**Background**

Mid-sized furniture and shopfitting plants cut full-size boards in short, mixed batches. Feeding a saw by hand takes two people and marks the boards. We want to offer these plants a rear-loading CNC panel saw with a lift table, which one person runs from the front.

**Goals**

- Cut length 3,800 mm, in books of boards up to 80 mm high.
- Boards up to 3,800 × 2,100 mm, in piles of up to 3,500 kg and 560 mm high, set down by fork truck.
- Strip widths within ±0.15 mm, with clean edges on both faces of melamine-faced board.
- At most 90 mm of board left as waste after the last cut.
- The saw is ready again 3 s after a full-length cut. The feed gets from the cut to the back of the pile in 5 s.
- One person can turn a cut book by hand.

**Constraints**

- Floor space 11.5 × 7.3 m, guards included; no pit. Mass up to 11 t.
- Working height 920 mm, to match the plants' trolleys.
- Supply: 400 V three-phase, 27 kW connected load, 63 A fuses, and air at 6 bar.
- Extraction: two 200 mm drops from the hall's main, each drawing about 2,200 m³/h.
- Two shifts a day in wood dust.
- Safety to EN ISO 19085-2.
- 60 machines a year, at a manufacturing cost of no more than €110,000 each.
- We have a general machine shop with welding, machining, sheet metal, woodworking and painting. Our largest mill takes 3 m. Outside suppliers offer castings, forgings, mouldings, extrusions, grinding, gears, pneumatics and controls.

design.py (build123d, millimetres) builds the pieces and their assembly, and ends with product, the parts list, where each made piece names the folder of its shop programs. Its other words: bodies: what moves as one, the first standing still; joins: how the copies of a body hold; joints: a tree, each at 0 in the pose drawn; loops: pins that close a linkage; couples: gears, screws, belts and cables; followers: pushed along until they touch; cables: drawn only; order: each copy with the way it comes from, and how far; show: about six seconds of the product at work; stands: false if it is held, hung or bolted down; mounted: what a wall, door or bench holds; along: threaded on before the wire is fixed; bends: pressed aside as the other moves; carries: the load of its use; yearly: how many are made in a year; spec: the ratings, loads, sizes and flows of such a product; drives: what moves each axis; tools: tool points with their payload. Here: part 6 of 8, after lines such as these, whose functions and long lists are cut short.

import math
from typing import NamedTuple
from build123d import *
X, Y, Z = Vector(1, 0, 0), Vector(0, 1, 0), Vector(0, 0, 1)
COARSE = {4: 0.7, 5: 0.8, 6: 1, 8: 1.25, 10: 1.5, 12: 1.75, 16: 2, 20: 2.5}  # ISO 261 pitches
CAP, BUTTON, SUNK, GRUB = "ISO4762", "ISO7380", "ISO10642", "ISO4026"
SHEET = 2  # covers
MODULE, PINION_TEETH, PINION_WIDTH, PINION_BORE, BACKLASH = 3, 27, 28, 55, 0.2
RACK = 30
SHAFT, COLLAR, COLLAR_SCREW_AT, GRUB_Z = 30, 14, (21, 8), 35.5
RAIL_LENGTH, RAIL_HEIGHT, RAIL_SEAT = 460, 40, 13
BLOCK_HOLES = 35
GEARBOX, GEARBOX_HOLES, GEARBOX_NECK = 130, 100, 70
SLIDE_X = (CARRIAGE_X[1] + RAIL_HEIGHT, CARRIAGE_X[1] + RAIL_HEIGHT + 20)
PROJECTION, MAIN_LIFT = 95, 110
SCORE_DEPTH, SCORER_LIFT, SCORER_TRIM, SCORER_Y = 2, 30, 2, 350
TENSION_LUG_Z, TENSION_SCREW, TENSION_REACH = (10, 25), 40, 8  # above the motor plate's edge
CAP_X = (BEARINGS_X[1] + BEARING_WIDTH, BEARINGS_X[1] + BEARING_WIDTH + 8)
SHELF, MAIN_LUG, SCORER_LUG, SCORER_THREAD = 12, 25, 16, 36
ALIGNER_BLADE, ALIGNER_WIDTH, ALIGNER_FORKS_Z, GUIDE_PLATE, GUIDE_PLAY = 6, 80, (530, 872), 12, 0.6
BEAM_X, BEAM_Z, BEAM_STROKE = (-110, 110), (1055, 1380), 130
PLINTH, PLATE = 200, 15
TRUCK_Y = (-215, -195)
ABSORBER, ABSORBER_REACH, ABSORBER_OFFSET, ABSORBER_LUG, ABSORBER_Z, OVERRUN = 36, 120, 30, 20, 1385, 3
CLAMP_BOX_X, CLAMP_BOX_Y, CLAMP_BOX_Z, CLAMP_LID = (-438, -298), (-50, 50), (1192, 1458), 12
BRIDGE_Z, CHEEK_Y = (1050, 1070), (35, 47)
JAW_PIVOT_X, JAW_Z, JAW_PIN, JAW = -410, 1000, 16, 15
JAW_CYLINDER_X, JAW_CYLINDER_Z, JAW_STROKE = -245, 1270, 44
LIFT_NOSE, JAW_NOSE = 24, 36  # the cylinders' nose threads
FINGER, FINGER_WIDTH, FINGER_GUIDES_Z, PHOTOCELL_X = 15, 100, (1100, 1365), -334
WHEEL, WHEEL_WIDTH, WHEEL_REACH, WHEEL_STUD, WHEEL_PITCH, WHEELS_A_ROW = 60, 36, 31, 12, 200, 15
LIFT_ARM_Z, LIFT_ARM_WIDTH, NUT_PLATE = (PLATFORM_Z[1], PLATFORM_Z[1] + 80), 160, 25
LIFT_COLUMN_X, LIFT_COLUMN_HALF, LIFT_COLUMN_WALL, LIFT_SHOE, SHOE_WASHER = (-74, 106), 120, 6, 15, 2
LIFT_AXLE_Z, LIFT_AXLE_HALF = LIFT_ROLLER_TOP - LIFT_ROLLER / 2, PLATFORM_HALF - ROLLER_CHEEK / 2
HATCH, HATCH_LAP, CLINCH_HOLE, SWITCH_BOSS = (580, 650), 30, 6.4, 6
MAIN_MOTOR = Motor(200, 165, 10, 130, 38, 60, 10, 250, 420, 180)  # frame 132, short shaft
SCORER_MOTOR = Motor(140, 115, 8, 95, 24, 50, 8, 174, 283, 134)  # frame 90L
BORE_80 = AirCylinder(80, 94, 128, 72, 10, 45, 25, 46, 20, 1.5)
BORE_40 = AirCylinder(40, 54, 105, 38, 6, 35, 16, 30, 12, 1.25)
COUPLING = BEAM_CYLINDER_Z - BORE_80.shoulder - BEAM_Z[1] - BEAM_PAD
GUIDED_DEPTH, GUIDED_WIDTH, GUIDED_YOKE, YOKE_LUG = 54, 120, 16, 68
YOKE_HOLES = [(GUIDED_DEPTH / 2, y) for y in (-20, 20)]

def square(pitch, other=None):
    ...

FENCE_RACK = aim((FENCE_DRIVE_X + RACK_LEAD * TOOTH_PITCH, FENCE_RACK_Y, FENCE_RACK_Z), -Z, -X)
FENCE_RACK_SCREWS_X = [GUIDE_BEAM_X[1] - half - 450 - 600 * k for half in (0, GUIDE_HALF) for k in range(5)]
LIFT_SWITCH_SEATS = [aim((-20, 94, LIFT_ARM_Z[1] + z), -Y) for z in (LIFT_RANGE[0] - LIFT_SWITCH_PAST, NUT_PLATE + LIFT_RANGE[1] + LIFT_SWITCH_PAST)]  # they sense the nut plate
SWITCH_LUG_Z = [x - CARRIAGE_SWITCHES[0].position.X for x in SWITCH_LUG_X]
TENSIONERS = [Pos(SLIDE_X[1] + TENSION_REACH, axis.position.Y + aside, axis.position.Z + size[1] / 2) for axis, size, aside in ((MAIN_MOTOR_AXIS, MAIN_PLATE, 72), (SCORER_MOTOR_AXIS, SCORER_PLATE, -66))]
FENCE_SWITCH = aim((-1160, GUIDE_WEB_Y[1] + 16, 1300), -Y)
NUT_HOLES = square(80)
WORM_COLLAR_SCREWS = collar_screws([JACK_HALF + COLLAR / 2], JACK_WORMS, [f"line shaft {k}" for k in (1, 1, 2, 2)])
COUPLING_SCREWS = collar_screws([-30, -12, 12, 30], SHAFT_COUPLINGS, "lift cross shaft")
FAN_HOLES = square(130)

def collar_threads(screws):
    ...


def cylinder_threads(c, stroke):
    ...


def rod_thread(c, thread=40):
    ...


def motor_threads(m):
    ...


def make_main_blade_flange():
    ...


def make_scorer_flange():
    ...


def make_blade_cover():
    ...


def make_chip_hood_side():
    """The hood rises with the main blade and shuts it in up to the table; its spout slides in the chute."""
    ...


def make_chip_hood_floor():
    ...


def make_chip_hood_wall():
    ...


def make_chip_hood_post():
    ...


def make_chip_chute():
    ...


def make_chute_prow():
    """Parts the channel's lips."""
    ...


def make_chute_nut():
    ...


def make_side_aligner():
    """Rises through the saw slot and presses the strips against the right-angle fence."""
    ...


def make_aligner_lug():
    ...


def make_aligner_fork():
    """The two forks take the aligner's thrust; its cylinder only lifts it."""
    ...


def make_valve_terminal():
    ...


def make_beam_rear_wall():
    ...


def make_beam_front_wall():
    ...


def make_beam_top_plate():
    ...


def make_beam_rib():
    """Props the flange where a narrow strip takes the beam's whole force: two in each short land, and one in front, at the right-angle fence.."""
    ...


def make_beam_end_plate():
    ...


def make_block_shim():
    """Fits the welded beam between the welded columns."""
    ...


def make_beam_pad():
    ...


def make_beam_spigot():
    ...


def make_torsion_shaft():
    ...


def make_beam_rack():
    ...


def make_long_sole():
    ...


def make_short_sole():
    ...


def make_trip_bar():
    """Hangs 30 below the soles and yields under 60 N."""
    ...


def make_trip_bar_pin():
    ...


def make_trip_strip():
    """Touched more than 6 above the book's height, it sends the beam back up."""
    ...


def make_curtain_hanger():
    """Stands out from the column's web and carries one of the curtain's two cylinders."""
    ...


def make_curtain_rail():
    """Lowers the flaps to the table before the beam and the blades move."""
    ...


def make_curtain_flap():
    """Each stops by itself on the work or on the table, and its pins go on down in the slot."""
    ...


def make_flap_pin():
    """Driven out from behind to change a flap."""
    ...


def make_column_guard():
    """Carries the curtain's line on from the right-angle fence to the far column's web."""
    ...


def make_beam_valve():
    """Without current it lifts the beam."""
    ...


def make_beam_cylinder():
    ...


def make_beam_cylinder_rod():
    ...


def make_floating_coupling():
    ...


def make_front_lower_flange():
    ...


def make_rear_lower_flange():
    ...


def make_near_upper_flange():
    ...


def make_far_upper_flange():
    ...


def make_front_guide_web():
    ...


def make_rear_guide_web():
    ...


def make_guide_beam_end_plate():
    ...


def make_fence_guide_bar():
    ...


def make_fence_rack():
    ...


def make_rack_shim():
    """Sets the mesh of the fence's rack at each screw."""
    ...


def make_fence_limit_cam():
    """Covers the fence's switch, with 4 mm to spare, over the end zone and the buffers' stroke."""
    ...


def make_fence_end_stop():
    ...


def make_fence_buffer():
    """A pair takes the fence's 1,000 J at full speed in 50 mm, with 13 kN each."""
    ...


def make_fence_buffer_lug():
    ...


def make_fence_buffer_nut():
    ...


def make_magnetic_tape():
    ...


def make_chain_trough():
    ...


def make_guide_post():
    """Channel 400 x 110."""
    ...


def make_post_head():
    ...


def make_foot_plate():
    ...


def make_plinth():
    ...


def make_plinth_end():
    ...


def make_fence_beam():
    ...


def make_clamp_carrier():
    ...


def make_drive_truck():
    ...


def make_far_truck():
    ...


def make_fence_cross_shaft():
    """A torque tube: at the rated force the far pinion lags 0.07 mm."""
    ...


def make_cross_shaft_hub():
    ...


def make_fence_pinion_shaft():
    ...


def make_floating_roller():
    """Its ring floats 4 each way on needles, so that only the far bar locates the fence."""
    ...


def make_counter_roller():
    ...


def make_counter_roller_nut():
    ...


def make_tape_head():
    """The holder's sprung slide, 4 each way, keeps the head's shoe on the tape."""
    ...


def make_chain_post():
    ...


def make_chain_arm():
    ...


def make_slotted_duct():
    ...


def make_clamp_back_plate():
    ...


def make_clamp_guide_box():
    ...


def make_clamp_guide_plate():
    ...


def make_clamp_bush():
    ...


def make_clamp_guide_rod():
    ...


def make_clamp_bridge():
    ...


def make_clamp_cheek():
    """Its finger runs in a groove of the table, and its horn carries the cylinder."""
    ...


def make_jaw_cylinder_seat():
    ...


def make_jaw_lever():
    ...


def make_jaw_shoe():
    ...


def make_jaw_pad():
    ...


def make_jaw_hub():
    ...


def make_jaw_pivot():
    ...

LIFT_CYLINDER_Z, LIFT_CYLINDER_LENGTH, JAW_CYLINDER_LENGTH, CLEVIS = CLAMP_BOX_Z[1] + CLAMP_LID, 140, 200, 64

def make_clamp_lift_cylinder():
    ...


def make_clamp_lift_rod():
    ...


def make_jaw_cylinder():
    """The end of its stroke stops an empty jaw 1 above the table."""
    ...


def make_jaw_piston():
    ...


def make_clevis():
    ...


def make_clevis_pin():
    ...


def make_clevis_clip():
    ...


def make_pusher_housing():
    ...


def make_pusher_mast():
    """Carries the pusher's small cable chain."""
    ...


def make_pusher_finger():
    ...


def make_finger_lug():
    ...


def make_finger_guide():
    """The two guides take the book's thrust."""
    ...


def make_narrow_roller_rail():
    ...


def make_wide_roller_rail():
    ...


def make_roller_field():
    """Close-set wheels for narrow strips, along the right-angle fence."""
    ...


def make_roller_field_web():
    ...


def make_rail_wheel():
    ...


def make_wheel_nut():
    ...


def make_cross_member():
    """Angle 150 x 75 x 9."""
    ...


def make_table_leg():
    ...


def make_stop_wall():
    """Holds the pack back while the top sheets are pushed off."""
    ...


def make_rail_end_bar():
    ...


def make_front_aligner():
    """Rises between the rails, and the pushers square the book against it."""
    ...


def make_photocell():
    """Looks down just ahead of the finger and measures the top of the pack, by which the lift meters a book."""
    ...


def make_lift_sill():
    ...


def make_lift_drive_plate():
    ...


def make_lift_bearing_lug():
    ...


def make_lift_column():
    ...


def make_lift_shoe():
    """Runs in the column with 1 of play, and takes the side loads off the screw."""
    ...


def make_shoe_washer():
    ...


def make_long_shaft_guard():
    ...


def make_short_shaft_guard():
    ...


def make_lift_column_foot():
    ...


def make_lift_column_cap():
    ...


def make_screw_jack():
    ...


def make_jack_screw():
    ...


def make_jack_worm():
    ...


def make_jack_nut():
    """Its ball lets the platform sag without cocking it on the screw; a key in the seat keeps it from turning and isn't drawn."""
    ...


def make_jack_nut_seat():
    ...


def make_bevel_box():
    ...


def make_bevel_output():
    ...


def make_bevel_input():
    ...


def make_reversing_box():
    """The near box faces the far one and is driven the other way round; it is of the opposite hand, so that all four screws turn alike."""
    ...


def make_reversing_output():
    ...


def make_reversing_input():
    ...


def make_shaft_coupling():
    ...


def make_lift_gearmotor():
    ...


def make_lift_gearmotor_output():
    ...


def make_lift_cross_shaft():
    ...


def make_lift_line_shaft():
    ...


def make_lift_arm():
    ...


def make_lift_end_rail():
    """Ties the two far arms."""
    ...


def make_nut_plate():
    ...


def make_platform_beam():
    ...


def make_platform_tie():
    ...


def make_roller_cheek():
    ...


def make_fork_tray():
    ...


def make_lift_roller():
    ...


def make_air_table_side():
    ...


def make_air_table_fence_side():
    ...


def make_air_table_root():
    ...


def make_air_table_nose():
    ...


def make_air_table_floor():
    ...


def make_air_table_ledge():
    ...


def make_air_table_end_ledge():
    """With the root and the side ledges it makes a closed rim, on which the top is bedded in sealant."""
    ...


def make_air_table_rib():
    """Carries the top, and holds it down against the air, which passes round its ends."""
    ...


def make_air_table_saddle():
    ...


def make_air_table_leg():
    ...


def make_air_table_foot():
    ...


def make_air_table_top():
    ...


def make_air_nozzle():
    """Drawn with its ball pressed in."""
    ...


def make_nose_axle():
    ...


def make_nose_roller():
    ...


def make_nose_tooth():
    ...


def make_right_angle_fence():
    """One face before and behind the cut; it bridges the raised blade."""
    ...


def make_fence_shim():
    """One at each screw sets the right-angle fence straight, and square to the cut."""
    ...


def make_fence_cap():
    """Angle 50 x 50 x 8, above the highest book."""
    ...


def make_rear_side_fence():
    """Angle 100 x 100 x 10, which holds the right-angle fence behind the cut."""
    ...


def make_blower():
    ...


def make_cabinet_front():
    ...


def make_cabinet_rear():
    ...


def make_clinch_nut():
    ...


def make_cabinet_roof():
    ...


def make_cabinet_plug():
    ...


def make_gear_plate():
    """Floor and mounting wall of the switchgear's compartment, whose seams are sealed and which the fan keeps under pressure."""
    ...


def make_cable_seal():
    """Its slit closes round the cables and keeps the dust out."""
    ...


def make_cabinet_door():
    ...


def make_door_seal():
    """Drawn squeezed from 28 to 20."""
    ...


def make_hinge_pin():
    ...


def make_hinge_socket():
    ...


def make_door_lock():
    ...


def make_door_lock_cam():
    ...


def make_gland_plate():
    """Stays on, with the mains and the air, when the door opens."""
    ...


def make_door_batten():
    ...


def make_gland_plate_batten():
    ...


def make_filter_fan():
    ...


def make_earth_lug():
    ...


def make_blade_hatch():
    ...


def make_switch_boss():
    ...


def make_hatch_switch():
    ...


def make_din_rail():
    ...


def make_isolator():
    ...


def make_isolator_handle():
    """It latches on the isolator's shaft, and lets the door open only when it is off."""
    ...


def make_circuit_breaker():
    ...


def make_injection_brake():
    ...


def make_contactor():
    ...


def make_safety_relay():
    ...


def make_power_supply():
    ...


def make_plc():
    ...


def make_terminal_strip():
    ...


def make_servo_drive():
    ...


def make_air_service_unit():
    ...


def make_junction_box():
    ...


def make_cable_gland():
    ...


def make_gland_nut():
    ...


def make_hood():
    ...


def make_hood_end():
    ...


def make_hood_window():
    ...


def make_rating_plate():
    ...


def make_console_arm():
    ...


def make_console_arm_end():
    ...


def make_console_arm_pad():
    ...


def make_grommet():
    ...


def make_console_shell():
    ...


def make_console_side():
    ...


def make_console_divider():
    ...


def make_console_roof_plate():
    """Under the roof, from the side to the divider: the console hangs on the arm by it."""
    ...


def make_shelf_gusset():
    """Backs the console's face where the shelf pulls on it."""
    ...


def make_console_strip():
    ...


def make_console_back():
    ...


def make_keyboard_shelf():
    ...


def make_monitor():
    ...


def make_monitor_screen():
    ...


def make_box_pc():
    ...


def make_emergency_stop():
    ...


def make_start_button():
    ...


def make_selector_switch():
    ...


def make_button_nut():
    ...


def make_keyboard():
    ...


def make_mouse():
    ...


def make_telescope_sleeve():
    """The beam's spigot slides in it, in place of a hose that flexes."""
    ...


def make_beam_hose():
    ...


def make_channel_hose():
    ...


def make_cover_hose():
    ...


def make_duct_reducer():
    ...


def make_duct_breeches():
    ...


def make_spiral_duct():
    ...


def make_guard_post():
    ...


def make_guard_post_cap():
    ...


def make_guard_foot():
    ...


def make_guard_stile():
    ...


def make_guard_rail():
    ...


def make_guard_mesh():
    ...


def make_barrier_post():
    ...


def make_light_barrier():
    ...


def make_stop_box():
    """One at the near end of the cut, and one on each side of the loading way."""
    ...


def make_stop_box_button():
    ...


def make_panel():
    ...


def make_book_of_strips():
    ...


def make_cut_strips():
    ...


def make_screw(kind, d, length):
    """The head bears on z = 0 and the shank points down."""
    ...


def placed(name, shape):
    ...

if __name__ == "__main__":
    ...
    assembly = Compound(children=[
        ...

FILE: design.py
        *placed("Main blade flange", make_main_blade_flange()),  # Main blade flange
        *placed("Scorer flange", make_scorer_flange()),  # Scorer flange
        *placed("Blade cover", make_blade_cover()),  # Blade cover
        *placed("Chip hood side", make_chip_hood_side()),  # Chip hood side
        *placed("Chip hood floor", make_chip_hood_floor()),  # Chip hood floor
        *placed("Chip hood wall", make_chip_hood_wall()),  # Chip hood wall
        *placed("Chip hood post", make_chip_hood_post()),  # Chip hood post
        *placed("Chip chute", make_chip_chute()),  # Chip chute
        *placed("Chute prow", make_chute_prow()),  # Chute prow
        *placed("Chute nut", make_chute_nut()),  # Chute nut
        *placed("Side aligner", make_side_aligner()),  # Side aligner
        *placed("Aligner lug", make_aligner_lug()),  # Aligner lug
        *placed("Aligner fork", make_aligner_fork()),  # Aligner fork
        *placed("Valve terminal", make_valve_terminal()),  # Valve terminal
        *placed("Beam rear wall", make_beam_rear_wall()),  # Beam rear wall
        *placed("Beam front wall", make_beam_front_wall()),  # Beam front wall
        *placed("Beam top plate", make_beam_top_plate()),  # Beam top plate
        *placed("Beam rib", make_beam_rib()),  # Beam rib
        *placed("Beam end plate", make_beam_end_plate()),  # Beam end plate
        *placed("Block shim", make_block_shim()),  # Block shim
        *placed("Beam pad", make_beam_pad()),  # Beam pad
        *placed("Beam spigot", make_beam_spigot()),  # Beam spigot
        *placed("Torsion shaft", make_torsion_shaft()),  # Torsion shaft
        *placed("Beam rack", make_beam_rack()),  # Beam rack
        *placed("Long sole", make_long_sole()),  # Long sole
        *placed("Short sole", make_short_sole()),  # Short sole
        *placed("Trip bar", make_trip_bar()),  # Trip bar
        *placed("Trip bar pin", make_trip_bar_pin()),  # Trip bar pin
        *placed("Trip strip", make_trip_strip()),  # Trip strip
        *placed("Curtain hanger", make_curtain_hanger()),  # Curtain hanger
        *placed("Curtain rail", make_curtain_rail()),  # Curtain rail
        *placed("Curtain flap", make_curtain_flap()),  # Curtain flap
        *placed("Flap pin", make_flap_pin()),  # Flap pin
        *placed("Column guard", make_column_guard()),  # Column guard
        *placed("Beam valve", make_beam_valve()),  # Beam valve
        *placed("Beam cylinder", make_beam_cylinder()),  # Beam cylinder
        *placed("Beam cylinder rod", make_beam_cylinder_rod()),  # Beam cylinder rod
        *placed("Floating coupling", make_floating_coupling()),  # Floating coupling
        *placed("Front lower flange", make_front_lower_flange()),  # Front lower flange
        *placed("Rear lower flange", make_rear_lower_flange()),  # Rear lower flange
        *placed("Near upper flange", make_near_upper_flange()),  # Near upper flange
        *placed("Far upper flange", make_far_upper_flange()),  # Far upper flange
        *placed("Front guide web", make_front_guide_web()),  # Front guide web
        *placed("Rear guide web", make_rear_guide_web()),  # Rear guide web
        *placed("Guide beam end plate", make_guide_beam_end_plate()),  # Guide beam end plate
        *placed("Fence guide bar", make_fence_guide_bar()),  # Fence guide bar
        *placed("Fence rack", make_fence_rack()),  # Fence rack
        *placed("Rack shim", make_rack_shim()),  # Rack shim
        *placed("Fence limit cam", make_fence_limit_cam()),  # Fence limit cam
        *placed("Fence end stop", make_fence_end_stop()),  # Fence end stop
        *placed("Fence buffer", make_fence_buffer()),  # Fence buffer
        *placed("Fence buffer lug", make_fence_buffer_lug()),  # Fence buffer lug
        *placed("Fence buffer nut", make_fence_buffer_nut()),  # Fence buffer nut
        *placed("Magnetic tape", make_magnetic_tape()),  # Magnetic tape
        *placed("Chain trough", make_chain_trough()),  # Chain trough

        *placed("Guide post", make_guide_post()),  # Guide post
        *placed("Post head", make_post_head()),  # Post head
        *placed("Foot plate", make_foot_plate()),  # Foot plate
        *placed("Plinth", make_plinth()),  # Plinth
        *placed("Plinth end", make_plinth_end()),  # Plinth end
        *placed("Fence beam", make_fence_beam()),  # Fence beam
        *placed("Clamp carrier", make_clamp_carrier()),  # Clamp carrier
        *placed("Drive truck", make_drive_truck()),  # Drive truck
        *placed("Far truck", make_far_truck()),  # Far truck
        *placed("Fence cross shaft", make_fence_cross_shaft()),  # Fence cross shaft
        *placed("Cross shaft hub", make_cross_shaft_hub()),  # Cross shaft hub
        *placed("Fence pinion shaft", make_fence_pinion_shaft()),  # Fence pinion shaft
        *placed("Floating roller", make_floating_roller()),  # Floating roller
        *placed("Counter roller", make_counter_roller()),  # Counter roller
        *placed("Counter roller nut", make_counter_roller_nut()),  # Counter roller nut
        *placed("Tape head", make_tape_head()),  # Tape head
        *placed("Chain post", make_chain_post()),  # Chain post
        *placed("Chain arm", make_chain_arm()),  # Chain arm
        *placed("Slotted duct", make_slotted_duct()),  # Slotted duct
        *placed("Clamp back plate", make_clamp_back_plate()),  # Clamp back plate
        *placed("Clamp guide box", make_clamp_guide_box()),  # Clamp guide box
        *placed("Clamp guide plate", make_clamp_guide_plate()),  # Clamp guide plate
        *placed("Clamp bush", make_clamp_bush()),  # Clamp bush
        *placed("Clamp guide rod", make_clamp_guide_rod()),  # Clamp guide rod
        *placed("Clamp bridge", make_clamp_bridge()),  # Clamp bridge
        *placed("Clamp cheek", make_clamp_cheek()),  # Clamp cheek
        *placed("Jaw cylinder seat", make_jaw_cylinder_seat()),  # Jaw cylinder seat
        *placed("Jaw lever", make_jaw_lever()),  # Jaw lever
        *placed("Jaw shoe", make_jaw_shoe()),  # Jaw shoe
        *placed("Jaw pad", make_jaw_pad()),  # Jaw pad
        *placed("Jaw hub", make_jaw_hub()),  # Jaw hub
        *placed("Jaw pivot", make_jaw_pivot()),  # Jaw pivot
        *placed("Clamp lift cylinder", make_clamp_lift_cylinder()),  # Clamp lift cylinder
        *placed("Clamp lift rod", make_clamp_lift_rod()),  # Clamp lift rod
        *placed("Jaw cylinder", make_jaw_cylinder()),  # Jaw cylinder
        *placed("Jaw piston", make_jaw_piston()),  # Jaw piston
        *placed("Clevis", make_clevis()),  # Clevis
        *placed("Clevis pin", make_clevis_pin()),  # Clevis pin
        *placed("Clevis clip", make_clevis_clip()),  # Clevis clip
        *placed("Pusher housing", make_pusher_housing()),  # Pusher housing
        *placed("Pusher mast", make_pusher_mast()),  # Pusher mast
        *placed("Pusher finger", make_pusher_finger()),  # Pusher finger
        *placed("Finger lug", make_finger_lug()),  # Finger lug
        *placed("Finger guide", make_finger_guide()),  # Finger guide
        *placed("Narrow roller rail", make_narrow_roller_rail()),  # Narrow roller rail
        *placed("Wide roller rail", make_wide_roller_rail()),  # Wide roller rail
        *placed("Roller field", make_roller_field()),  # Roller field
        *placed("Roller field web", make_roller_field_web()),  # Roller field web
        *placed("Rail wheel", make_rail_wheel()),  # Rail wheel
        *placed("Wheel nut", make_wheel_nut()),  # Wheel nut
        *placed("Cross member", make_cross_member()),  # Cross member
        *placed("Table leg", make_table_leg()),  # Table leg
        *placed("Stop wall", make_stop_wall()),  # Stop wall
        *placed("Rail end bar", make_rail_end_bar()),  # Rail end bar
        *placed("Front aligner", make_front_aligner()),  # Front aligner
        *placed("Photocell", make_photocell()),  # Photocell
        *placed("Lift sill", make_lift_sill()),  # Lift sill
        *placed("Lift drive plate", make_lift_drive_plate()),  # Lift drive plate
        *placed("Lift bearing lug", make_lift_bearing_lug()),  # Lift bearing lug
        *placed("Lift column", make_lift_column()),  # Lift column
        *placed("Lift column foot", make_lift_column_foot()),  # Lift column foot
        *placed("Lift column cap", make_lift_column_cap()),  # Lift column cap
        *placed("Screw jack", make_screw_jack()),  # Screw jack
        *placed("Jack screw", make_jack_screw()),  # Jack screw
        *placed("Jack worm", make_jack_worm()),  # Jack worm
        *placed("Jack nut", make_jack_nut()),  # Jack nut
        *placed("Jack nut seat", make_jack_nut_seat()),  # Jack nut seat
        *placed("Bevel box", make_bevel_box()),  # Bevel box
        *placed("Bevel output", make_bevel_output()),  # Bevel output
        *placed("Bevel input", make_bevel_input()),  # Bevel input
        *placed("Reversing box", make_reversing_box()),  # Reversing box
        *placed("Reversing output", make_reversing_output()),  # Reversing output
        *placed("Reversing input", make_reversing_input()),  # Reversing input
        *placed("Shaft coupling", make_shaft_coupling()),  # Shaft coupling
        *placed("Lift gearmotor", make_lift_gearmotor()),  # Lift gearmotor
        *placed("Lift gearmotor output", make_lift_gearmotor_output()),  # Lift gearmotor output
        *placed("Lift cross shaft", make_lift_cross_shaft()),  # Lift cross shaft
        *placed("Lift line shaft", make_lift_line_shaft()),  # Lift line shaft
        *placed("Long shaft guard", make_long_shaft_guard()),  # Long shaft guard
        *placed("Short shaft guard", make_short_shaft_guard()),  # Short shaft guard
        *placed("Lift arm", make_lift_arm()),  # Lift arm
        *placed("Lift end rail", make_lift_end_rail()),  # Lift end rail
        *placed("Nut plate", make_nut_plate()),  # Nut plate
        *placed("Lift shoe", make_lift_shoe()),  # Lift shoe
        *placed("Shoe washer", make_shoe_washer()),  # Shoe washer
        *placed("Platform beam", make_platform_beam()),  # Platform beam
        *placed("Platform tie", make_platform_tie()),  # Platform tie
        *placed("Roller cheek", make_roller_cheek()),  # Roller cheek
        *placed("Fork tray", make_fork_tray()),  # Fork tray
        *placed("Lift roller", make_lift_roller()),  # Lift roller
        *placed("Air table side", make_air_table_side()),  # Air table side
        *placed("Air table fence side", make_air_table_fence_side()),  # Air table fence side
        *placed("Air table root", make_air_table_root()),  # Air table root
        *placed("Air table nose", make_air_table_nose()),  # Air table nose
        *placed("Air table floor", make_air_table_floor()),  # Air table floor
        *placed("Air table ledge", make_air_table_ledge()),  # Air table ledge
        *placed("Air table end ledge", make_air_table_end_ledge()),  # Air table end ledge
        *placed("Air table rib", make_air_table_rib()),  # Air table rib
        *placed("Air table saddle", make_air_table_saddle()),  # Air table saddle
        *placed("Air table leg", make_air_table_leg()),  # Air table leg
        *placed("Air table foot", make_air_table_foot()),  # Air table foot
        *placed("Air table top", make_air_table_top()),  # Air table top
        *placed("Air nozzle", make_air_nozzle()),  # Air nozzle
        *placed("Nose axle", make_nose_axle()),  # Nose axle
        *placed("Nose roller", make_nose_roller()),  # Nose roller
        *placed("Nose tooth", make_nose_tooth()),  # Nose tooth
        *placed("Right-angle fence", make_right_angle_fence()),  # Right-angle fence
        *placed("Fence shim", make_fence_shim()),  # Fence shim
        *placed("Fence cap", make_fence_cap()),  # Fence cap
        *placed("Rear side fence", make_rear_side_fence()),  # Rear side fence
        *placed("Blower", make_blower()),  # Blower
        *placed("Cabinet front", make_cabinet_front()),  # Cabinet front
        *placed("Cabinet rear", make_cabinet_rear()),  # Cabinet rear
        *placed("Clinch nut", make_clinch_nut()),  # Clinch nut
        *placed("Cabinet roof", make_cabinet_roof()),  # Cabinet roof
        *placed("Cabinet plug", make_cabinet_plug()),  # Cabinet plug
        *placed("Gear plate", make_gear_plate()),  # Gear plate
        *placed("Cable seal", make_cable_seal()),  # Cable seal
        *placed("Cabinet door", make_cabinet_door()),  # Cabinet door
        *placed("Door seal", make_door_seal()),  # Door seal
        *placed("Hinge pin", make_hinge_pin()),  # Hinge pin
        *placed("Hinge socket", make_hinge_socket()),  # Hinge socket
        *placed("Door lock", make_door_lock()),  # Door lock
        *placed("Door lock cam", make_door_lock_cam()),  # Door lock cam
        *placed("Gland plate", make_gland_plate()),  # Gland plate
        *placed("Door batten", make_door_batten()),  # Door batten
        *placed("Gland plate batten", make_gland_plate_batten()),  # Gland plate batten
        *placed("Filter fan", make_filter_fan()),  # Filter fan
        *placed("Earth lug", make_earth_lug()),  # Earth lug
        *placed("Blade hatch", make_blade_hatch()),  # Blade hatch
        *placed("Switch boss", make_switch_boss()),  # Switch boss
        *placed("Hatch switch", make_hatch_switch()),  # Hatch switch
        *placed("DIN rail", make_din_rail()),  # DIN rail
        *placed("Isolator", make_isolator()),  # Isolator
        *placed("Isolator handle", make_isolator_handle()),  # Isolator handle
        *placed("Circuit breaker", make_circuit_breaker()),  # Circuit breaker
        *placed("Injection brake", make_injection_brake()),  # Injection brake
        *placed("Contactor", make_contactor()),  # Contactor
        *placed("Safety relay", make_safety_relay()),  # Safety relay
        *placed("Power supply", make_power_supply()),  # Power supply
        *placed("PLC", make_plc()),  # PLC
        *placed("Terminal strip", make_terminal_strip()),  # Terminal strip
        *placed("Servo drive", make_servo_drive()),  # Servo drive
        *placed("Air service unit", make_air_service_unit()),  # Air service unit
        *placed("Junction box", make_junction_box()),  # Junction box
        *placed("Cable gland", make_cable_gland()),  # Cable gland
        *placed("Gland nut", make_gland_nut()),  # Gland nut
        *placed("Hood", make_hood()),  # Hood
        *placed("Hood end", make_hood_end()),  # Hood end
        *placed("Hood window", make_hood_window()),  # Hood window
        *placed("Rating plate", make_rating_plate()),  # Rating plate
        *placed("Console arm", make_console_arm()),  # Console arm
        *placed("Console arm end", make_console_arm_end()),  # Console arm end
        *placed("Console arm pad", make_console_arm_pad()),  # Console arm pad
        *placed("Grommet", make_grommet()),  # Grommet
        *placed("Console shell", make_console_shell()),  # Console shell
        *placed("Console side", make_console_side()),  # Console side
        *placed("Console divider", make_console_divider()),  # Console divider
        *placed("Console roof plate", make_console_roof_plate()),  # Console roof plate
        *placed("Shelf gusset", make_shelf_gusset()),  # Shelf gusset
        *placed("Console strip", make_console_strip()),  # Console strip
        *placed("Console back", make_console_back()),  # Console back
        *placed("Keyboard shelf", make_keyboard_shelf()),  # Keyboard shelf
        *placed("Monitor", make_monitor()),  # Monitor
        *placed("Monitor screen", make_monitor_screen()),  # Monitor screen
        *placed("Box PC", make_box_pc()),  # Box PC
        *placed("Emergency stop", make_emergency_stop()),  # Emergency stop
        *placed("Start button", make_start_button()),  # Start button
        *placed("Selector switch", make_selector_switch()),  # Selector switch
        *placed("Button nut", make_button_nut()),  # Button nut
        *placed("Keyboard", make_keyboard()),  # Keyboard
        *placed("Mouse", make_mouse()),  # Mouse
        *placed("Telescope sleeve", make_telescope_sleeve()),  # Telescope sleeve
        *placed("Beam hose", make_beam_hose()),  # Beam hose
        *placed("Channel hose", make_channel_hose()),  # Channel hose
        *placed("Cover hose", make_cover_hose()),  # Cover hose
        *placed("Duct reducer", make_duct_reducer()),  # Duct reducer
        *placed("Duct breeches", make_duct_breeches()),  # Duct breeches
        *placed("Spiral duct", make_spiral_duct()),  # Spiral duct
        *placed("Guard post", make_guard_post()),  # Guard post
        *placed("Guard post cap", make_guard_post_cap()),  # Guard post cap
        *placed("Guard foot", make_guard_foot()),  # Guard foot
        *placed("Guard stile", make_guard_stile()),  # Guard stile
        *placed("Guard rail", make_guard_rail()),  # Guard rail
        *placed("Guard mesh", make_guard_mesh()),  # Guard mesh
        *placed("Barrier post", make_barrier_post()),  # Barrier post
        *placed("Light barrier", make_light_barrier()),  # Light barrier
        *placed("Stop box", make_stop_box()),  # Stop box
        *placed("Stop box button", make_stop_box_button()),  # Stop box button
        *placed("Panel", make_panel()),  # Panel
        *placed("Book of strips", make_book_of_strips()),  # Book of strips
        *placed("Cut strips", make_cut_strips()),  # Cut strips
        *placed("Button screw M4x10", make_screw(BUTTON, 4, 10)),  # Button screw M4x10
        *placed("Button screw M5x10", make_screw(BUTTON, 5, 10)),  # Button screw M5x10
        *placed("Button screw M5x30", make_screw(BUTTON, 5, 30)),  # Button screw M5x30
        *placed("Button screw M6x12", make_screw(BUTTON, 6, 12)),  # Button screw M6x12
        *placed("Button screw M6x16", make_screw(BUTTON, 6, 16)),  # Button screw M6x16
        *placed("Button screw M8x16", make_screw(BUTTON, 8, 16)),  # Button screw M8x16
        *placed("Button screw M8x20", make_screw(BUTTON, 8, 20)),  # Button screw M8x20
        *placed("Cap screw M5x25", make_screw(CAP, 5, 25)),  # Cap screw M5x25
        *placed("Cap screw M6x16", make_screw(CAP, 6, 16)),  # Cap screw M6x16
        *placed("Cap screw M6x20", make_screw(CAP, 6, 20)),  # Cap screw M6x20
        *placed("Cap screw M6x25", make_screw(CAP, 6, 25)),  # Cap screw M6x25
        *placed("Cap screw M6x30", make_screw(CAP, 6, 30)),  # Cap screw M6x30
        *placed("Cap screw M6x50", make_screw(CAP, 6, 50)),  # Cap screw M6x50
        *placed("Cap screw M6x60", make_screw(CAP, 6, 60)),  # Cap screw M6x60
        *placed("Cap screw M6x65", make_screw(CAP, 6, 65)),  # Cap screw M6x65
        *placed("Cap screw M8x16", make_screw(CAP, 8, 16)),  # Cap screw M8x16
        *placed("Cap screw M8x20", make_screw(CAP, 8, 20)),  # Cap screw M8x20
        *placed("Cap screw M8x25", make_screw(CAP, 8, 25)),  # Cap screw M8x25
        *placed("Cap screw M8x30", make_screw(CAP, 8, 30)),  # Cap screw M8x30
        *placed("Cap screw M8x35", make_screw(CAP, 8, 35)),  # Cap screw M8x35
        *placed("Cap screw M8x40", make_screw(CAP, 8, 40)),  # Cap screw M8x40
        *placed("Cap screw M10x20", make_screw(CAP, 10, 20)),  # Cap screw M10x20
        *placed("Cap screw M10x25", make_screw(CAP, 10, 25)),  # Cap screw M10x25
        *placed("Cap screw M10x30", make_screw(CAP, 10, 30)),  # Cap screw M10x30
        *placed("Cap screw M10x35", make_screw(CAP, 10, 35)),  # Cap screw M10x35
        *placed("Cap screw M10x40", make_screw(CAP, 10, 40)),  # Cap screw M10x40
        *placed("Cap screw M10x55", make_screw(CAP, 10, 55)),  # Cap screw M10x55
        *placed("Cap screw M12x25", make_screw(CAP, 12, 25)),  # Cap screw M12x25
        *placed("Cap screw M12x30", make_screw(CAP, 12, 30)),  # Cap screw M12x30
        *placed("Cap screw M12x35", make_screw(CAP, 12, 35)),  # Cap screw M12x35
        *placed("Cap screw M12x40", make_screw(CAP, 12, 40)),  # Cap screw M12x40
        *placed("Cap screw M16x40", make_screw(CAP, 16, 40)),  # Cap screw M16x40
        *placed("Set screw M6x6", make_screw(GRUB, 6, 6)),  # Set screw M6x6
        *placed("Set screw M8x40", make_screw(GRUB, 8, 40)),  # Set screw M8x40
        *placed("Countersunk screw M6x20", make_screw(SUNK, 6, 20)),  # Countersunk screw M6x20
        *placed("Countersunk screw M6x30", make_screw(SUNK, 6, 30)),  # Countersunk screw M6x30
        *placed("Countersunk screw M8x25", make_screw(SUNK, 8, 25)),  # Countersunk screw M8x25
        *placed("Countersunk screw M8x35", make_screw(SUNK, 8, 35)),  # Countersunk screw M8x35
        *placed("Countersunk screw M10x30", make_screw(SUNK, 10, 30)),  # Countersunk screw M10x30
        *placed("Countersunk screw M10x35", make_screw(SUNK, 10, 35)),  # Countersunk screw M10x35
    ])


# Materials and finishes

S235, S355, DC01, C45 = "mild steel S235", "structural steel S355", "steel DC01", "steel C45"
PHENOLIC, SHAFTING = "phenolic laminate", "hardened shaft steel"
GREY, LIGHT, RAIL_GREY, BLUE, DARK, BLACK = "#b9bdc0 paint", "#c9cac8 paint", "#9aa1a3 paint", "#5b6fc0 paint", "#50565a paint", "#1c1d20 paint"
POWDER = LIGHT  # on what fits the oven
BLACK_PLASTIC, HOSE = "#141516 plastic", "#b5a58c plastic"


def made(folder, material, finish, **more):
    return {"folder": folder, "material": material, "finish": finish, **more}


def bought(what, material, finish, grams, **more):
    return {"bought": what, "material": material, "finish": finish, "grams": grams, **more}


def male(d, start, end, pitch=None):
    return {"male": True, "d": d, "pitch": pitch or COARSE[d], "from": [0, 0, start], "to": [0, 0, end]}


def female(d, at, depth, pitch=None, way=Z):
    return {"male": False, "d": d, "pitch": pitch or COARSE[d], "from": list(at), "to": list(Vector(at) + way * depth)}


PIECES = {
    "Column post": made("column_post", S235, BLUE),
    "Column rear post": made("column_rear_post", S235, BLUE),
    "Column pad": made("column_pad", S235, BLUE),
    "Column foot": made("column_foot", S235, BLUE),
    "Column plug": made("column_plug", S235, BLUE),
    "Column web": made("column_web", S235, BLUE),
    "Column head": made("column_head", S235, GREY),
    "Far column head": made("far_column_head", S235, GREY),
    "Head cleat": made("head_cleat", S235, BLUE),
    "Head plug": bought("push-in rubber blanking plug for a 46 hole", "rubber EPDM", "#3a4f9a plastic", 6),
    "Jack screw lug": made("jack_screw_lug", S235, BLUE),
    "Front bed beam": made("front_bed_beam", S235, GREY),
    "Rear bed beam": made("rear_bed_beam", S235, GREY),
    "Lower bed beam": made("lower_bed_beam", S235, GREY),
    "Bed sill": made("bed_sill", S235, GREY),
    "Guide ledge": made("guide_ledge", S235, GREY),
    "Bar bedding": bought("filled epoxy chocking resin for machine guides, poured in place", "epoxy resin", "dark grey plastic", 2100),
    "Bed trough": made("bed_trough", S235, GREY),
    "Bed end frame": made("bed_end_frame", S235, GREY),
    "Blower spigot": made("blower_spigot", S235, GREY),
    "Front table plate": made("front_table_plate", S235, GREY),
    "Rear table plate": made("rear_table_plate", S235, GREY),
    "Front table top": made("front_table_top", PHENOLIC, BLACK_PLASTIC),
    "Rear table top": made("rear_table_top", PHENOLIC, BLACK_PLASTIC),
    "Far rear table top": made("far_rear_table_top", PHENOLIC, BLACK_PLASTIC),
    "Carriage guide bar": made("carriage_guide_bar", SHAFTING, "ground steel"),
    "Carriage rack": bought("rack module 3, 30 x 30, 510 teeth, hardened", "steel C45", "blackened steel", 30000),
    "Buffer bar": made("buffer_bar", S355, GREY),
    "Switch lug": made("switch_lug", S235, GREY, threads=[female(18, (0, 0, SWITCH_LUG_Z[0]), SWITCH_LUG_Z[1] - SWITCH_LUG_Z[0], 1)]),
    "Carriage buffer": bought("cellular polyurethane buffer 100 x 100, stud M12, 1000 J at 2 m/s", "rubber", "black rubber", 600, threads=[male(12, 0, -25)]),
    "Limit switch": bought("inductive switch M18 x 1, long body, 24 V PNP, M12 plug", "brass", "nickel", 110, threads=[male(18, 0, -112, 1)]),
    "Sensor nut": bought("lock nut M18 x 1", "brass", "nickel", 8, threads=[female(18, (0, 0, 0), 4, 1)]),
    "Dust channel": made("dust_channel", DC01, GREY),
    "Dust channel middle": made("dust_channel_middle", DC01, GREY),
    "Dust channel inlet": made("dust_channel_inlet", DC01, GREY),
    "Dust channel end": made("dust_channel_end", DC01, GREY),
    "Front channel lip": bought("sealing lip for slotted suction ducts, front, 5490 long", "rubber EPDM", "black rubber", 1900),
    "Rear channel lip": bought("sealing lip for slotted suction ducts, rear, 5490 long", "rubber EPDM", "black rubber", 1900),
    "Dust spigot": made("dust_spigot", S235, GREY),
    "Front skirt": made("front_skirt", DC01, GREY),
    "Rear skirt": made("rear_skirt", DC01, GREY),
    "End cover": made("end_cover", DC01, GREY),
    "End cover frame": made("end_cover_frame", S235, GREY),
    "End cover panel": made("end_cover_panel", DC01, GREY),
    "End cover spigot": made("end_cover_spigot", S235, GREY),
    "Pinion": made("pinion", C45, "blackened steel"),
    "Locking assembly": bought("keyless locking assembly 30 x 55, ring of clamping screws, 500 N m", "steel C45", "bright steel", 300),
    "Servo gearmotor": bought("servo motor 2 kW, 6.4 N m, 3000 rpm, 400 V 5 A, with encoder, 24 V brake and right-angle hollow-shaft gearbox with a 500 N m shrink disc", "aluminium", BLACK, 19000, threads=[female(10, (u, v, 0), -20) for u, v in square(GEARBOX_HOLES)]),
    "Servo gearmotor output": bought("servo motor 2 kW, 6.4 N m, 3000 rpm, 400 V 5 A, with encoder, 24 V brake and right-angle hollow-shaft gearbox with a 500 N m shrink disc", "steel C45", "bright steel", 2300),
    "Concave roller": bought("concave track roller 100 for a 30 bar, sealed, on a stud M20", "bearing steel", "ground steel", 1700, threads=[male(20, 0, -20)]),
    "Eccentric roller": bought("concave track roller 100 for a 30 bar, sealed, on an eccentric stud M20 with a key socket", "bearing steel", "ground steel", 1770, threads=[male(20, -18, -47)]),
    "Eccentric nut": {"bought": "ISO7040 M20"},
    "Bearing unit": bought("two-bolt flange ball bearing, bore 30, bolts 117 apart, 19.5 kN", "cast iron", DARK, 790),
    "Bearing unit ring": bought("two-bolt flange ball bearing, bore 30, bolts 117 apart, 19.5 kN", "bearing steel", "bright steel", 140, threads=[female(6, (0, SHAFT / 2, GRUB_Z), 5, way=Y)]),
    "Profile rail": bought("profile rail 25, 460 long, with two sealed blocks, 26.5 kN", "bearing steel", "ground steel", 1480),
    "Rail block": bought("profile rail 25, 460 long, with two sealed blocks, 26.5 kN", "bearing steel", "ground steel", 510, threads=[female(6, (u, v, RAIL_HEIGHT), -12) for u, v in square(BLOCK_HOLES)]),
    "Guided cylinder": bought("guided air cylinder 40 x 110 with two 20 mm guide rods and reed switches, 754 N at 6 bar", "aluminium", "anodised aluminium", 2100),
    "Guided cylinder yoke": bought("guided air cylinder 40 x 110 with two 20 mm guide rods and reed switches, 754 N at 6 bar", "steel C45", "chrome", 1400, threads=[female(8, (x, y, GUIDED_YOKE), -14) for x, y in YOKE_HOLES]),
    "Carriage plate": made("carriage_plate", S235, GREY),
    "Buffer striker": made("buffer_striker", S355, GREY),
    "Tow arm": made("tow_arm", S235, GREY),
    "Main cylinder shelf": made("main_cylinder_shelf", S235, GREY),
    "Scorer cylinder shelf": made("scorer_cylinder_shelf", S235, GREY),
    "Carriage pinion shaft": made("carriage_pinion_shaft", SHAFTING, "ground steel"),
    "Main lift cylinder": bought("ISO 15552 air cylinder 80 x 110 with reed switches, 3016 N at 6 bar", "aluminium", "anodised aluminium", 2500, threads=cylinder_threads(BORE_80, MAIN_LIFT)),
    "Main lift rod": bought("ISO 15552 air cylinder 80 x 110 with reed switches, 3016 N at 6 bar", "steel C45", "chrome", 1200, threads=rod_thread(BORE_80)),
    "Scorer lift cylinder": bought("ISO 15552 air cylinder 40 x 30 with a long rod thread and reed switches, 754 N at 6 bar", "aluminium", "anodised aluminium", 620, threads=cylinder_threads(BORE_40, SCORER_LIFT)),
    "Scorer lift rod": bought("ISO 15552 air cylinder 40 x 30 with a long rod thread and reed switches, 754 N at 6 bar", "steel C45", "chrome", 260, threads=rod_thread(BORE_40, SCORER_THREAD)),
    "Main slide": made("main_slide", S235, GREY),
    "Scorer slide": made("scorer_slide", S235, GREY),
    "Main motor plate": made("main_motor_plate", S235, "zinc steel"),
    "Scorer motor plate": made("scorer_motor_plate", S235, "zinc steel"),
    "Motor plate washer": {"bought": "ISO7089 M10"},
    "Tension lug": made("tension_lug", C45, "blackened steel", threads=[female(8, TENSIONERS[0].position + Z * TENSION_LUG_Z[0], TENSION_LUG_Z[1] - TENSION_LUG_Z[0])]),
    "Tension nut": {"bought": "ISO4035 M8"},
    "Main lift lug": made("main_lift_lug", C45, "blackened steel"),
    "Scorer lift lug": made("scorer_lift_lug", C45, "blackened steel"),
    "Main rod nut": {"bought": "ISO4035 M20x1.5"},
    "Scorer rod nut": {"bought": "ISO4035 M12x1.25"},
    "Main motor": bought("saw motor 132 B14, 13.5 kW, 2900 rpm, 400/690 V, 26 A", "aluminium", DARK, 58000, threads=motor_threads(MAIN_MOTOR)),
    "Main motor rotor": bought("saw motor 132 B14, 13.5 kW, 2900 rpm, 400/690 V, 26 A", "steel C45", "bright steel", 18000, threads=[female(10, (0, 0, MAIN_MOTOR.shaft_length), -22)]),
    "Scorer motor": bought("scoring motor 90L B14, 2.2 kW, 2870 rpm, 400 V 4.5 A", "aluminium", DARK, 11500, threads=motor_threads(SCORER_MOTOR)),
    "Scorer motor rotor": bought("scoring motor 90L B14, 2.2 kW, 2870 rpm, 400 V 4.5 A", "steel C45", "bright steel", 3500, threads=[female(10, (0, 0, SCORER_MOTOR.shaft_length), -22)]),
    "Main motor pulley": made("main_motor_pulley", C45, "blackened steel"),
    "Scorer motor pulley": made("scorer_motor_pulley", C45, "blackened steel"),
    "Arbor pulley": made("arbor_pulley", C45, "blackened steel"),
    "Main belt": bought("ribbed belt 8PK1165", "rubber", "black rubber", 160),
    "Scorer belt": bought("ribbed belt 4PK985", "rubber", "black rubber", 65),
    "Main spindle housing": made("main_spindle_housing", C45, "blackened steel"),
    "Bearing cap": made("bearing_cap", S235, "blackened steel"),
    "Scorer quill": made("scorer_quill", C45, "ground steel"),
    "Quill holder": made("quill_holder", "cast iron", "blackened steel"),
    "Trim arm": made("trim_arm", S235, "blackened steel"),
    "Trim stepper": bought("captive stepper linear actuator NEMA 17 with driver, lead screw 0.003 mm a step, 24 V 1 A, 220 N", "steel", BLACK, 480),
    "Trim stepper rod": bought("captive stepper linear actuator NEMA 17 with driver, lead screw 0.003 mm a step, 24 V 1 A, 220 N", "stainless steel", "bright steel", 50, threads=[female(6, (0, 0, CAP_X[0] - SLIDE_X[1]), -12)]),
    "Spindle bearing outer ring": bought("sealed ball bearing 6206-2RS P5 C3, 30 x 62 x 16", "bearing steel", "ground steel", 140),
    "Spindle bearing inner ring": bought("sealed ball bearing 6206-2RS P5 C3, 30 x 62 x 16", "bearing steel", "ground steel", 60),
    "Bearing spacer": made("bearing_spacer", C45, "bright steel"),
    "Main arbor": made("main_arbor", "alloy steel 42CrMo4", "bright steel"),
    "Scorer arbor": made("scorer_arbor", "alloy steel 42CrMo4", "bright steel"),
    "Arbor key": bought("parallel key DIN6885 A 8 x 7 x 28, steel C45", "steel C45", "bright steel", 12),
    "Pulley washer": made("pulley_washer", C45, "blackened steel"),
    "Drive pin": {"bought": "ISO2338 6x20"},
    "Main blade": bought("carbide-tipped panel saw blade 380 x 4.4 x 60, 72 teeth", "tool steel", "bright steel", 2700),
    "Scoring blade": bought("carbide-tipped conical scoring blade 180 x 4.4/5.4 x 45, 36 teeth", "tool steel", "bright steel", 580),
    "Main blade flange": made("main_blade_flange", C45, "bright steel"),
    "Scorer flange": made("scorer_flange", C45, "bright steel"),
    "Blade cover": made("blade_cover", DC01, GREY),
    "Chip hood side": made("chip_hood_side", DC01, GREY),
    "Chip hood floor": made("chip_hood_floor", DC01, GREY),
    "Chip hood wall": made("chip_hood_wall", DC01, GREY),
    "Chip hood post": made("chip_hood_post", S235, "blackened steel"),
    "Chip chute": made("chip_chute", S235, GREY),
    "Chute prow": made("chute_prow", S235, GREY),
    "Chute nut": {"bought": "ISO7040 M6"},
    "Side aligner": made("side_aligner", S355, "zinc steel"),
    "Aligner lug": made("aligner_lug", S355, "zinc steel"),
    "Aligner fork": made("aligner_fork", S235, GREY),
    "Valve terminal": bought("valve terminal with 5/2 solenoid valves, check valves, bus node and sensor inputs, 24 V 1 A, G1/4", "aluminium", "anodised aluminium", 1400),
    "Beam rear wall": made("beam_rear_wall", S235, GREY),
    "Beam front wall": made("beam_front_wall", S235, GREY),
    "Beam top plate": made("beam_top_plate", S235, GREY),
    "Beam rib": made("beam_rib", S235, GREY),
    "Beam end plate": made("beam_end_plate", S235, GREY),
    "Block shim": made("block_shim", "stainless steel 304", "stainless steel"),
    "Beam pad": made("beam_pad", S235, GREY),
    "Beam spigot": made("beam_spigot", S235, GREY),
    "Torsion shaft": made("torsion_shaft", SHAFTING, "ground steel"),
    "Beam rack": made("beam_rack", C45, "blackened steel"),
    "Long sole": made("long_sole", "rubber NR", "black rubber"),
    "Short sole": made("short_sole", "rubber NR", "black rubber"),
    "Trip bar": made("trip_bar", "aluminium 5052-H32", "aluminium"),
    "Trip bar pin": bought("low-head shoulder screw M6, shoulder 8 x 3.5, head 16", "stainless steel", "stainless steel", 7, threads=[male(6, 0, -6)]),
    "Trip strip": bought("pressure-sensitive safety edge 20 x 45 x 3986, 8k2, self-adhesive, 24 V", "rubber EPDM", "black rubber", 1800),
    "Curtain hanger": made("curtain_hanger", S235, BLUE),
    "Curtain rail": made("curtain_rail", S235, GREY),
    "Curtain flap": made("curtain_flap", "PC", "clear"),
    "Flap pin": bought("headed shoulder pin, knurled shank 6.5, shoulder 8 x 5.5, head 16", "stainless steel", "stainless steel", 8),
    "Column guard": made("column_guard", DC01, GREY),
    "Beam valve": bought("two-channel monitored 5/2 safety valve G1/4, spring return, with check valves, 24 V 0.3 A", "aluminium", "anodised aluminium", 1200),
    "Beam cylinder": bought("ISO 15552 air cylinder 80 x 130 with a position transmitter, 3016 N at 6 bar", "aluminium", "anodised aluminium", 2650, threads=cylinder_threads(BORE_80, BEAM_STROKE)),
    "Beam cylinder rod": bought("ISO 15552 air cylinder 80 x 130 with a position transmitter, 3016 N at 6 bar", "steel C45", "chrome", 1270, threads=rod_thread(BORE_80)),
    "Floating coupling": bought("self-aligning rod coupling M20 x 1.5", "steel", "blackened steel", 900, threads=[male(20, 0, -18, 1.5), female(20, (0, 0, COUPLING), -42, 1.5)]),
    "Front lower flange": made("front_lower_flange", S235, GREY),
    "Rear lower flange": made("rear_lower_flange", S235, GREY),
    "Near upper flange": made("near_upper_flange", S235, GREY),
    "Far upper flange": made("far_upper_flange", S235, GREY),
    "Front guide web": made("front_guide_web", S235, GREY),
    "Rear guide web": made("rear_guide_web", S235, GREY),
    "Guide beam end plate": made("guide_beam_end_plate", S235, GREY),
    "Fence guide bar": made("fence_guide_bar", SHAFTING, "ground steel"),
    "Fence rack": bought("rack module 3, 30 x 30, 630 teeth, hardened, tapped from the back", "steel C45", "bright steel", 37000, threads=[female(8, (FENCE_RACK.position.X - x, 0, MODULE - RACK), 16) for x in FENCE_RACK_SCREWS_X]),
    "Rack shim": made("rack_shim", "stainless steel 304", "stainless steel"),
    "Fence limit cam": made("fence_limit_cam", S235, GREY),
    "Fence end stop": made("fence_end_stop", S235, "zinc steel"),
    "Fence buffer": bought("hydraulic safety shock absorber M36 x 1.5, stroke 50, 620 J", "steel", "blackened steel", 650, threads=[male(ABSORBER, -50, ABSORBER_REACH - 60, 1.5)]),
    "Fence buffer lug": made("fence_buffer_lug", S235, GREY, threads=[female(ABSORBER, (0, 0, 0), -ABSORBER_LUG, 1.5)]),
    "Fence buffer nut": bought("lock nut M36 x 1.5", "steel", "blackened steel", 50, threads=[female(ABSORBER, (0, 0, 0), 8, 1.5)]),
    "Magnetic tape": bought("self-adhesive magnetic scale 10 x 1.5, 5950 long", "stainless steel", "bright steel", 380),
    "Chain trough": made("chain_trough", DC01, GREY),
    "Guide post": made("guide_post", S235, GREY),
    "Post head": made("post_head", S235, GREY),
    "Foot plate": made("foot_plate", S235, GREY),
    "Plinth": made("plinth", S235, DARK),
    "Plinth end": made("plinth_end", S235, DARK),
    "Fence beam": made("fence_beam", S235, GREY),
    "Clamp carrier": made("clamp_carrier", S235, GREY),
    "Drive truck": made("drive_truck", S235, GREY, threads=[female(18, (FENCE_SWITCH.position.X, TRUCK_Y[0], FENCE_SWITCH.position.Z), TRUCK_Y[1] - TRUCK_Y[0], 1, Y)]),
    "Far truck": made("far_truck", S235, GREY),
    "Fence cross shaft": made("fence_cross_shaft", S235, GREY),
    "Cross shaft hub": made("cross_shaft_hub", S355, GREY),
    "Fence pinion shaft": made("fence_pinion_shaft", SHAFTING, "ground steel"),
    "Floating roller": bought("floating concave track roller 100 for a 30 bar, 8 mm of axial float, sealed, on a stud M20", "bearing steel", "ground steel", 1800, threads=[male(20, 0, -20)]),
    "Counter roller": bought("sealed cam follower 40 on an eccentric stud M16", "bearing steel", "ground steel", 280, threads=[male(16, -18, -42)]),
    "Counter roller nut": {"bought": "ISO7040 M16"},
    "Tape head": bought("magnetic read head 0.01 mm with a sliding shoe on a sprung holder, 8 mm of travel, 24 V", "aluminium", BLACK, 180, threads=[female(6, (0, y, 0), 14) for y in (-12, 12)]),
    "Chain post": made("chain_post", S235, GREY),
    "Chain arm": made("chain_arm", S235, GREY),
    "Slotted duct": bought("slotted wiring duct 60 x 60, 3600 long", "PVC", "light grey plastic", 2200),
    "Clamp back plate": made("clamp_back_plate", S235, BLACK),
    "Clamp guide box": made("clamp_guide_box", S235, BLACK),
    "Clamp guide plate": made("clamp_guide_plate", S235, BLACK),
    "Clamp bush": bought("sintered bronze bush 20 x 25 x 12", "sintered bronze", "bronze", 15),
    "Clamp guide rod": made("clamp_guide_rod", SHAFTING, "chrome"),
    "Clamp bridge": made("clamp_bridge", S235, DARK),
    "Clamp cheek": made("clamp_cheek", S355, DARK),
    "Jaw cylinder seat": made("jaw_cylinder_seat", S235, DARK),
    "Jaw lever": made("jaw_lever", S235, DARK),
    "Jaw shoe": made("jaw_shoe", S235, DARK),
    "Jaw pad": made("jaw_pad", "rubber NR", "black rubber"),
    "Jaw hub": made("jaw_hub", "phosphor bronze", "bronze"),
    "Jaw pivot": made("jaw_pivot", SHAFTING, "chrome"),
    "Clamp lift cylinder": bought("round air cylinder 50 x 100 with a long rod, 1060 N pull at 6 bar", "aluminium", "anodised aluminium", 620, threads=[male(LIFT_NOSE, 0, -CLAMP_LID, 1.5)]),
    "Clamp lift rod": bought("round air cylinder 50 x 100 with a long rod, 1060 N pull at 6 bar", "steel C45", "chrome", 780, threads=[male(12, BRIDGE_Z[1] - LIFT_CYLINDER_Z, BRIDGE_Z[1] - LIFT_CYLINDER_Z - 18)]),
    "Jaw cylinder": bought("round air cylinder 63 x 44 with stop tubes and a long rod, 1870 N at 6 bar", "aluminium", "polished aluminium", 1100, threads=[male(JAW_NOSE, 0, -PLATE, 1.5)]),
    "Jaw piston": bought("round air cylinder 63 x 44 with stop tubes and a long rod, 1870 N at 6 bar", "steel C45", "chrome", 1000, threads=[male(16, JAW_Z + CLEVIS - JAW_CYLINDER_Z, JAW_Z + CLEVIS - JAW_CYLINDER_Z - 24)]),
    "Clevis": bought("rod clevis DIN 71752 G16 x 32 with its grooved pin", "steel", "zinc steel", 290, threads=[female(16, (0, 0, CLEVIS), -32)]),
    "Clevis pin": bought("rod clevis DIN 71752 G16 x 32 with its grooved pin", "steel", "zinc steel", 60),
    "Clevis clip": {"bought": "DIN6799 12"},
    "Pusher housing": made("pusher_housing", S235, BLUE),
    "Pusher mast": made("pusher_mast", S235, BLUE),
    "Pusher finger": made("pusher_finger", S235, "zinc steel"),
    "Finger lug": made("finger_lug", S235, "zinc steel"),

    "Finger guide": made("finger_guide", S235, BLUE, threads=[female(18, (PHOTOCELL_X, 0, 0), GUIDE_PLATE, 1)]),
    "Narrow roller rail": made("narrow_roller_rail", S235, RAIL_GREY),
    "Wide roller rail": made("wide_roller_rail", S235, RAIL_GREY),
    "Roller field": made("roller_field", S235, RAIL_GREY),
    "Roller field web": made("roller_field_web", S235, RAIL_GREY),
    "Rail wheel": bought("plastic conveyor wheel 60 x 36, ball-borne, on a stud M8", "PA6", BLACK_PLASTIC, 110, threads=[male(8, 0, -WHEEL_STUD)]),
    "Wheel nut": {"bought": "ISO4032 M8"},
    "Cross member": made("cross_member", S235, GREY),
    "Table leg": made("table_leg", S235, GREY),
    "Stop wall": made("stop_wall", S235, DARK),
    "Rail end bar": made("rail_end_bar", S235, RAIL_GREY),
    "Front aligner": made("front_aligner", S235, BLACK),
    "Photocell": bought("laser distance photocell M18 x 1, 50 to 900 mm, 0.3 mm at 200, 24 V, M12 plug", "brass", "nickel", 100, threads=[male(18, 0, -80, 1)]),
    "Lift sill": made("lift_sill", S235, GREY),
    "Lift drive plate": made("lift_drive_plate", S235, GREY),
    "Lift bearing lug": made("lift_bearing_lug", S235, GREY),
    "Lift column": made("lift_column", S235, GREY, threads=[female(18, (seat.position.X, LIFT_COLUMN_HALF, seat.position.Z), -LIFT_COLUMN_WALL, 1, Y) for seat in LIFT_SWITCH_SEATS]),
    "Lift column foot": made("lift_column_foot", S235, GREY),
    "Lift column cap": made("lift_column_cap", S235, GREY),
    "Screw jack": bought("worm gearbox screw jack 50 kN, 6 to 1, self-locking lead screw Tr60 x 9 with a floating ball-seated bronze nut and safety nut", "cast iron", BLUE, 16000),
    "Jack screw": bought("worm gearbox screw jack 50 kN, 6 to 1, self-locking lead screw Tr60 x 9 with a floating ball-seated bronze nut and safety nut", "steel C45", "bright steel", 33000),
    "Jack worm": bought("worm gearbox screw jack 50 kN, 6 to 1, self-locking lead screw Tr60 x 9 with a floating ball-seated bronze nut and safety nut", "steel C45", "bright steel", 1100, threads=collar_threads(WORM_COLLAR_SCREWS)),
    "Jack nut": bought("worm gearbox screw jack 50 kN, 6 to 1, self-locking lead screw Tr60 x 9 with a floating ball-seated bronze nut and safety nut", "bronze", "bronze", 4900),
    "Jack nut seat": bought("worm gearbox screw jack 50 kN, 6 to 1, self-locking lead screw Tr60 x 9 with a floating ball-seated bronze nut and safety nut", "cast iron", DARK, 3500, threads=[female(10, (u, v, LIFT_ARM_Z[1]), -20) for u, v in NUT_HOLES]),
    "Bevel box": bought("bevel gearbox 1 to 1, output turning with the input, hollow shaft 30 with a shrink disc, 120 N m", "cast iron", BLUE, 9000),
    "Bevel output": bought("bevel gearbox 1 to 1, output turning with the input, hollow shaft 30 with a shrink disc, 120 N m", "steel C45", "bright steel", 1700),
    "Bevel input": bought("bevel gearbox 1 to 1, output turning with the input, hollow shaft 30 with a shrink disc, 120 N m", "steel C45", "bright steel", 900),
    "Reversing box": bought("bevel gearbox 1 to 1, output turning against the input, hollow shaft 30 with a shrink disc, 120 N m", "cast iron", BLUE, 9000),
    "Reversing output": bought("bevel gearbox 1 to 1, output turning against the input, hollow shaft 30 with a shrink disc, 120 N m", "steel C45", "bright steel", 1700),
    "Reversing input": bought("bevel gearbox 1 to 1, output turning against the input, hollow shaft 30 with a shrink disc, 120 N m", "steel C45", "bright steel", 900),
    "Shaft coupling": bought("slit clamping coupling 30 x 30, 60 x 80, four screws, 130 N m", "steel", "blackened steel", 1500, threads=collar_threads(COUPLING_SCREWS)),
    "Lift gearmotor": bought("brake motor 4 kW, 400 V 8 A, with encoder and hollow-shaft bevel gearbox with a 500 N m shrink disc, 660 rpm", "cast iron", BLUE, 62000),
    "Lift gearmotor output": bought("brake motor 4 kW, 400 V 8 A, with encoder and hollow-shaft bevel gearbox with a 500 N m shrink disc, 660 rpm", "steel C45", "bright steel", 1700),
    "Lift cross shaft": made("lift_cross_shaft", SHAFTING, "ground steel"),
    "Lift line shaft": made("lift_line_shaft", SHAFTING, "ground steel"),
    "Long shaft guard": made("long_shaft_guard", DC01, GREY),
    "Short shaft guard": made("short_shaft_guard", DC01, GREY),
    "Lift arm": made("lift_arm", S355, BLUE),
    "Lift end rail": made("lift_end_rail", S235, RAIL_GREY),
    "Nut plate": made("nut_plate", S355, BLUE),
    "Lift shoe": made("lift_shoe", "acetal (POM)", BLACK_PLASTIC),
    "Shoe washer": bought("large washer 8.4 x 24 x 2", "steel", "zinc steel", 6),
    "Platform beam": made("platform_beam", S355, BLUE),
    "Platform tie": made("platform_tie", S235, BLUE),
    "Roller cheek": made("roller_cheek", S235, BLUE),
    "Fork tray": made("fork_tray", S235, GREY),
    "Lift roller": bought("conveyor roller 89 x 1750, ball-borne, axle 20 tapped M12, 5 kN", "steel", "zinc steel", 16500, threads=[female(12, (0, 0, side * LIFT_AXLE_HALF), -20 * side) for side in (-1, 1)]),
    "Air table side": made("air_table_side", S235, GREY),
    "Air table fence side": made("air_table_fence_side", S235, GREY),
    "Air table root": made("air_table_root", S235, GREY),
    "Air table nose": made("air_table_nose", S235, GREY),
    "Air table floor": made("air_table_floor", S235, GREY),
    "Air table ledge": made("air_table_ledge", S235, GREY),
    "Air table end ledge": made("air_table_end_ledge", S235, GREY),
    "Air table rib": made("air_table_rib", S235, GREY),
    "Air table saddle": made("air_table_saddle", S235, GREY),
    "Air table leg": made("air_table_leg", S235, GREY),
    "Air table foot": made("air_table_foot", S235, GREY),
    "Air table top": made("air_table_top", PHENOLIC, BLACK_PLASTIC),
    "Air nozzle": bought("air table ball valve 18.1 with a 20.5 collar, sprung", "acetal", "#8d9092 plastic", 7),
    "Nose axle": made("nose_axle", C45, "zinc steel"),
    "Nose roller": made("nose_roller", "acetal (POM)", BLACK_PLASTIC),
    "Nose tooth": made("nose_tooth", S235, GREY),
    "Right-angle fence": made("right_angle_fence", S235, BLACK),
    "Fence shim": made("fence_shim", "stainless steel 304", "stainless steel"),
    "Fence cap": made("fence_cap", S235, GREY),
    "Rear side fence": made("rear_side_fence", S235, BLACK),
    "Blower": bought("side-channel blower 2.2 kW, 400 V 4.6 A, 5.2 m3/min, with filter and a relief valve at 150 mbar", "aluminium", DARK, 29000),
    "Cabinet front": made("cabinet_front", DC01, POWDER),
    "Cabinet rear": made("cabinet_rear", DC01, POWDER),
    "Clinch nut": {"bought": "CLINCH M5"},
    "Cabinet roof": made("cabinet_roof", DC01, POWDER),
    "Cabinet plug": bought("push-in rubber blanking plug for a 16.5 hole", "rubber EPDM", "#8e9092 plastic", 1),
    "Gear plate": made("gear_plate", S235, POWDER),
    "Cable seal": bought("slit foam cable entry seal 80 x 20 x 590, self-adhesive", "foam", "black rubber", 90),
    "Cabinet door": made("cabinet_door", DC01, POWDER),
    "Door seal": bought("self-adhesive EPDM foam door seal 7 x 28", "foam", "black rubber", 90),
    "Hinge pin": bought("weld-on lift-off hinge 12 x 80, pin half with a stop", "mild steel", POWDER, 80),
    "Hinge socket": bought("weld-on lift-off hinge 12 x 80, socket half", "mild steel", POWDER, 70),
    "Door lock": bought("quarter-turn cabinet lock for a 22.5 hole, square key 8, with detents", "zinc", "chrome", 60, threads=[male(22, -SHEET, 8, 1)]),
    "Door lock cam": bought("quarter-turn cabinet lock for a 22.5 hole, square key 8, with detents", "steel", "zinc steel", 50),
    "Gland plate": made("gland_plate", DC01, POWDER),
    "Door batten": made("door_batten", S235, POWDER),
    "Gland plate batten": made("gland_plate_batten", S235, POWDER),
    "Filter fan": bought("filter fan 150 x 150 with guards and brass inserts, 24 V 5 W, 100 m3/h", "ABS", "light grey plastic", 600, threads=[female(5, (u, v, 0), 11) for u, v in FAN_HOLES]),
    "Earth lug": bought("ring terminal M5 for a 10 mm2 earth wire, with a toothed washer", "copper", "tin", 4),
    "Blade hatch": made("blade_hatch", DC01, POWDER),
    "Switch boss": made("switch_boss", S235, POWDER, threads=[female(18, (0, 0, -SHEET), -SWITCH_BOSS, 1)]),
    "Hatch switch": bought("two-channel inductive safety switch M18 x 1, 24 V, M12 plug", "brass", "nickel", 80, threads=[male(18, -1, -60, 1)]),
    "DIN rail": bought("top-hat rail EN 60715 35 x 7.5, 540 long", "steel", "zinc steel", 190),
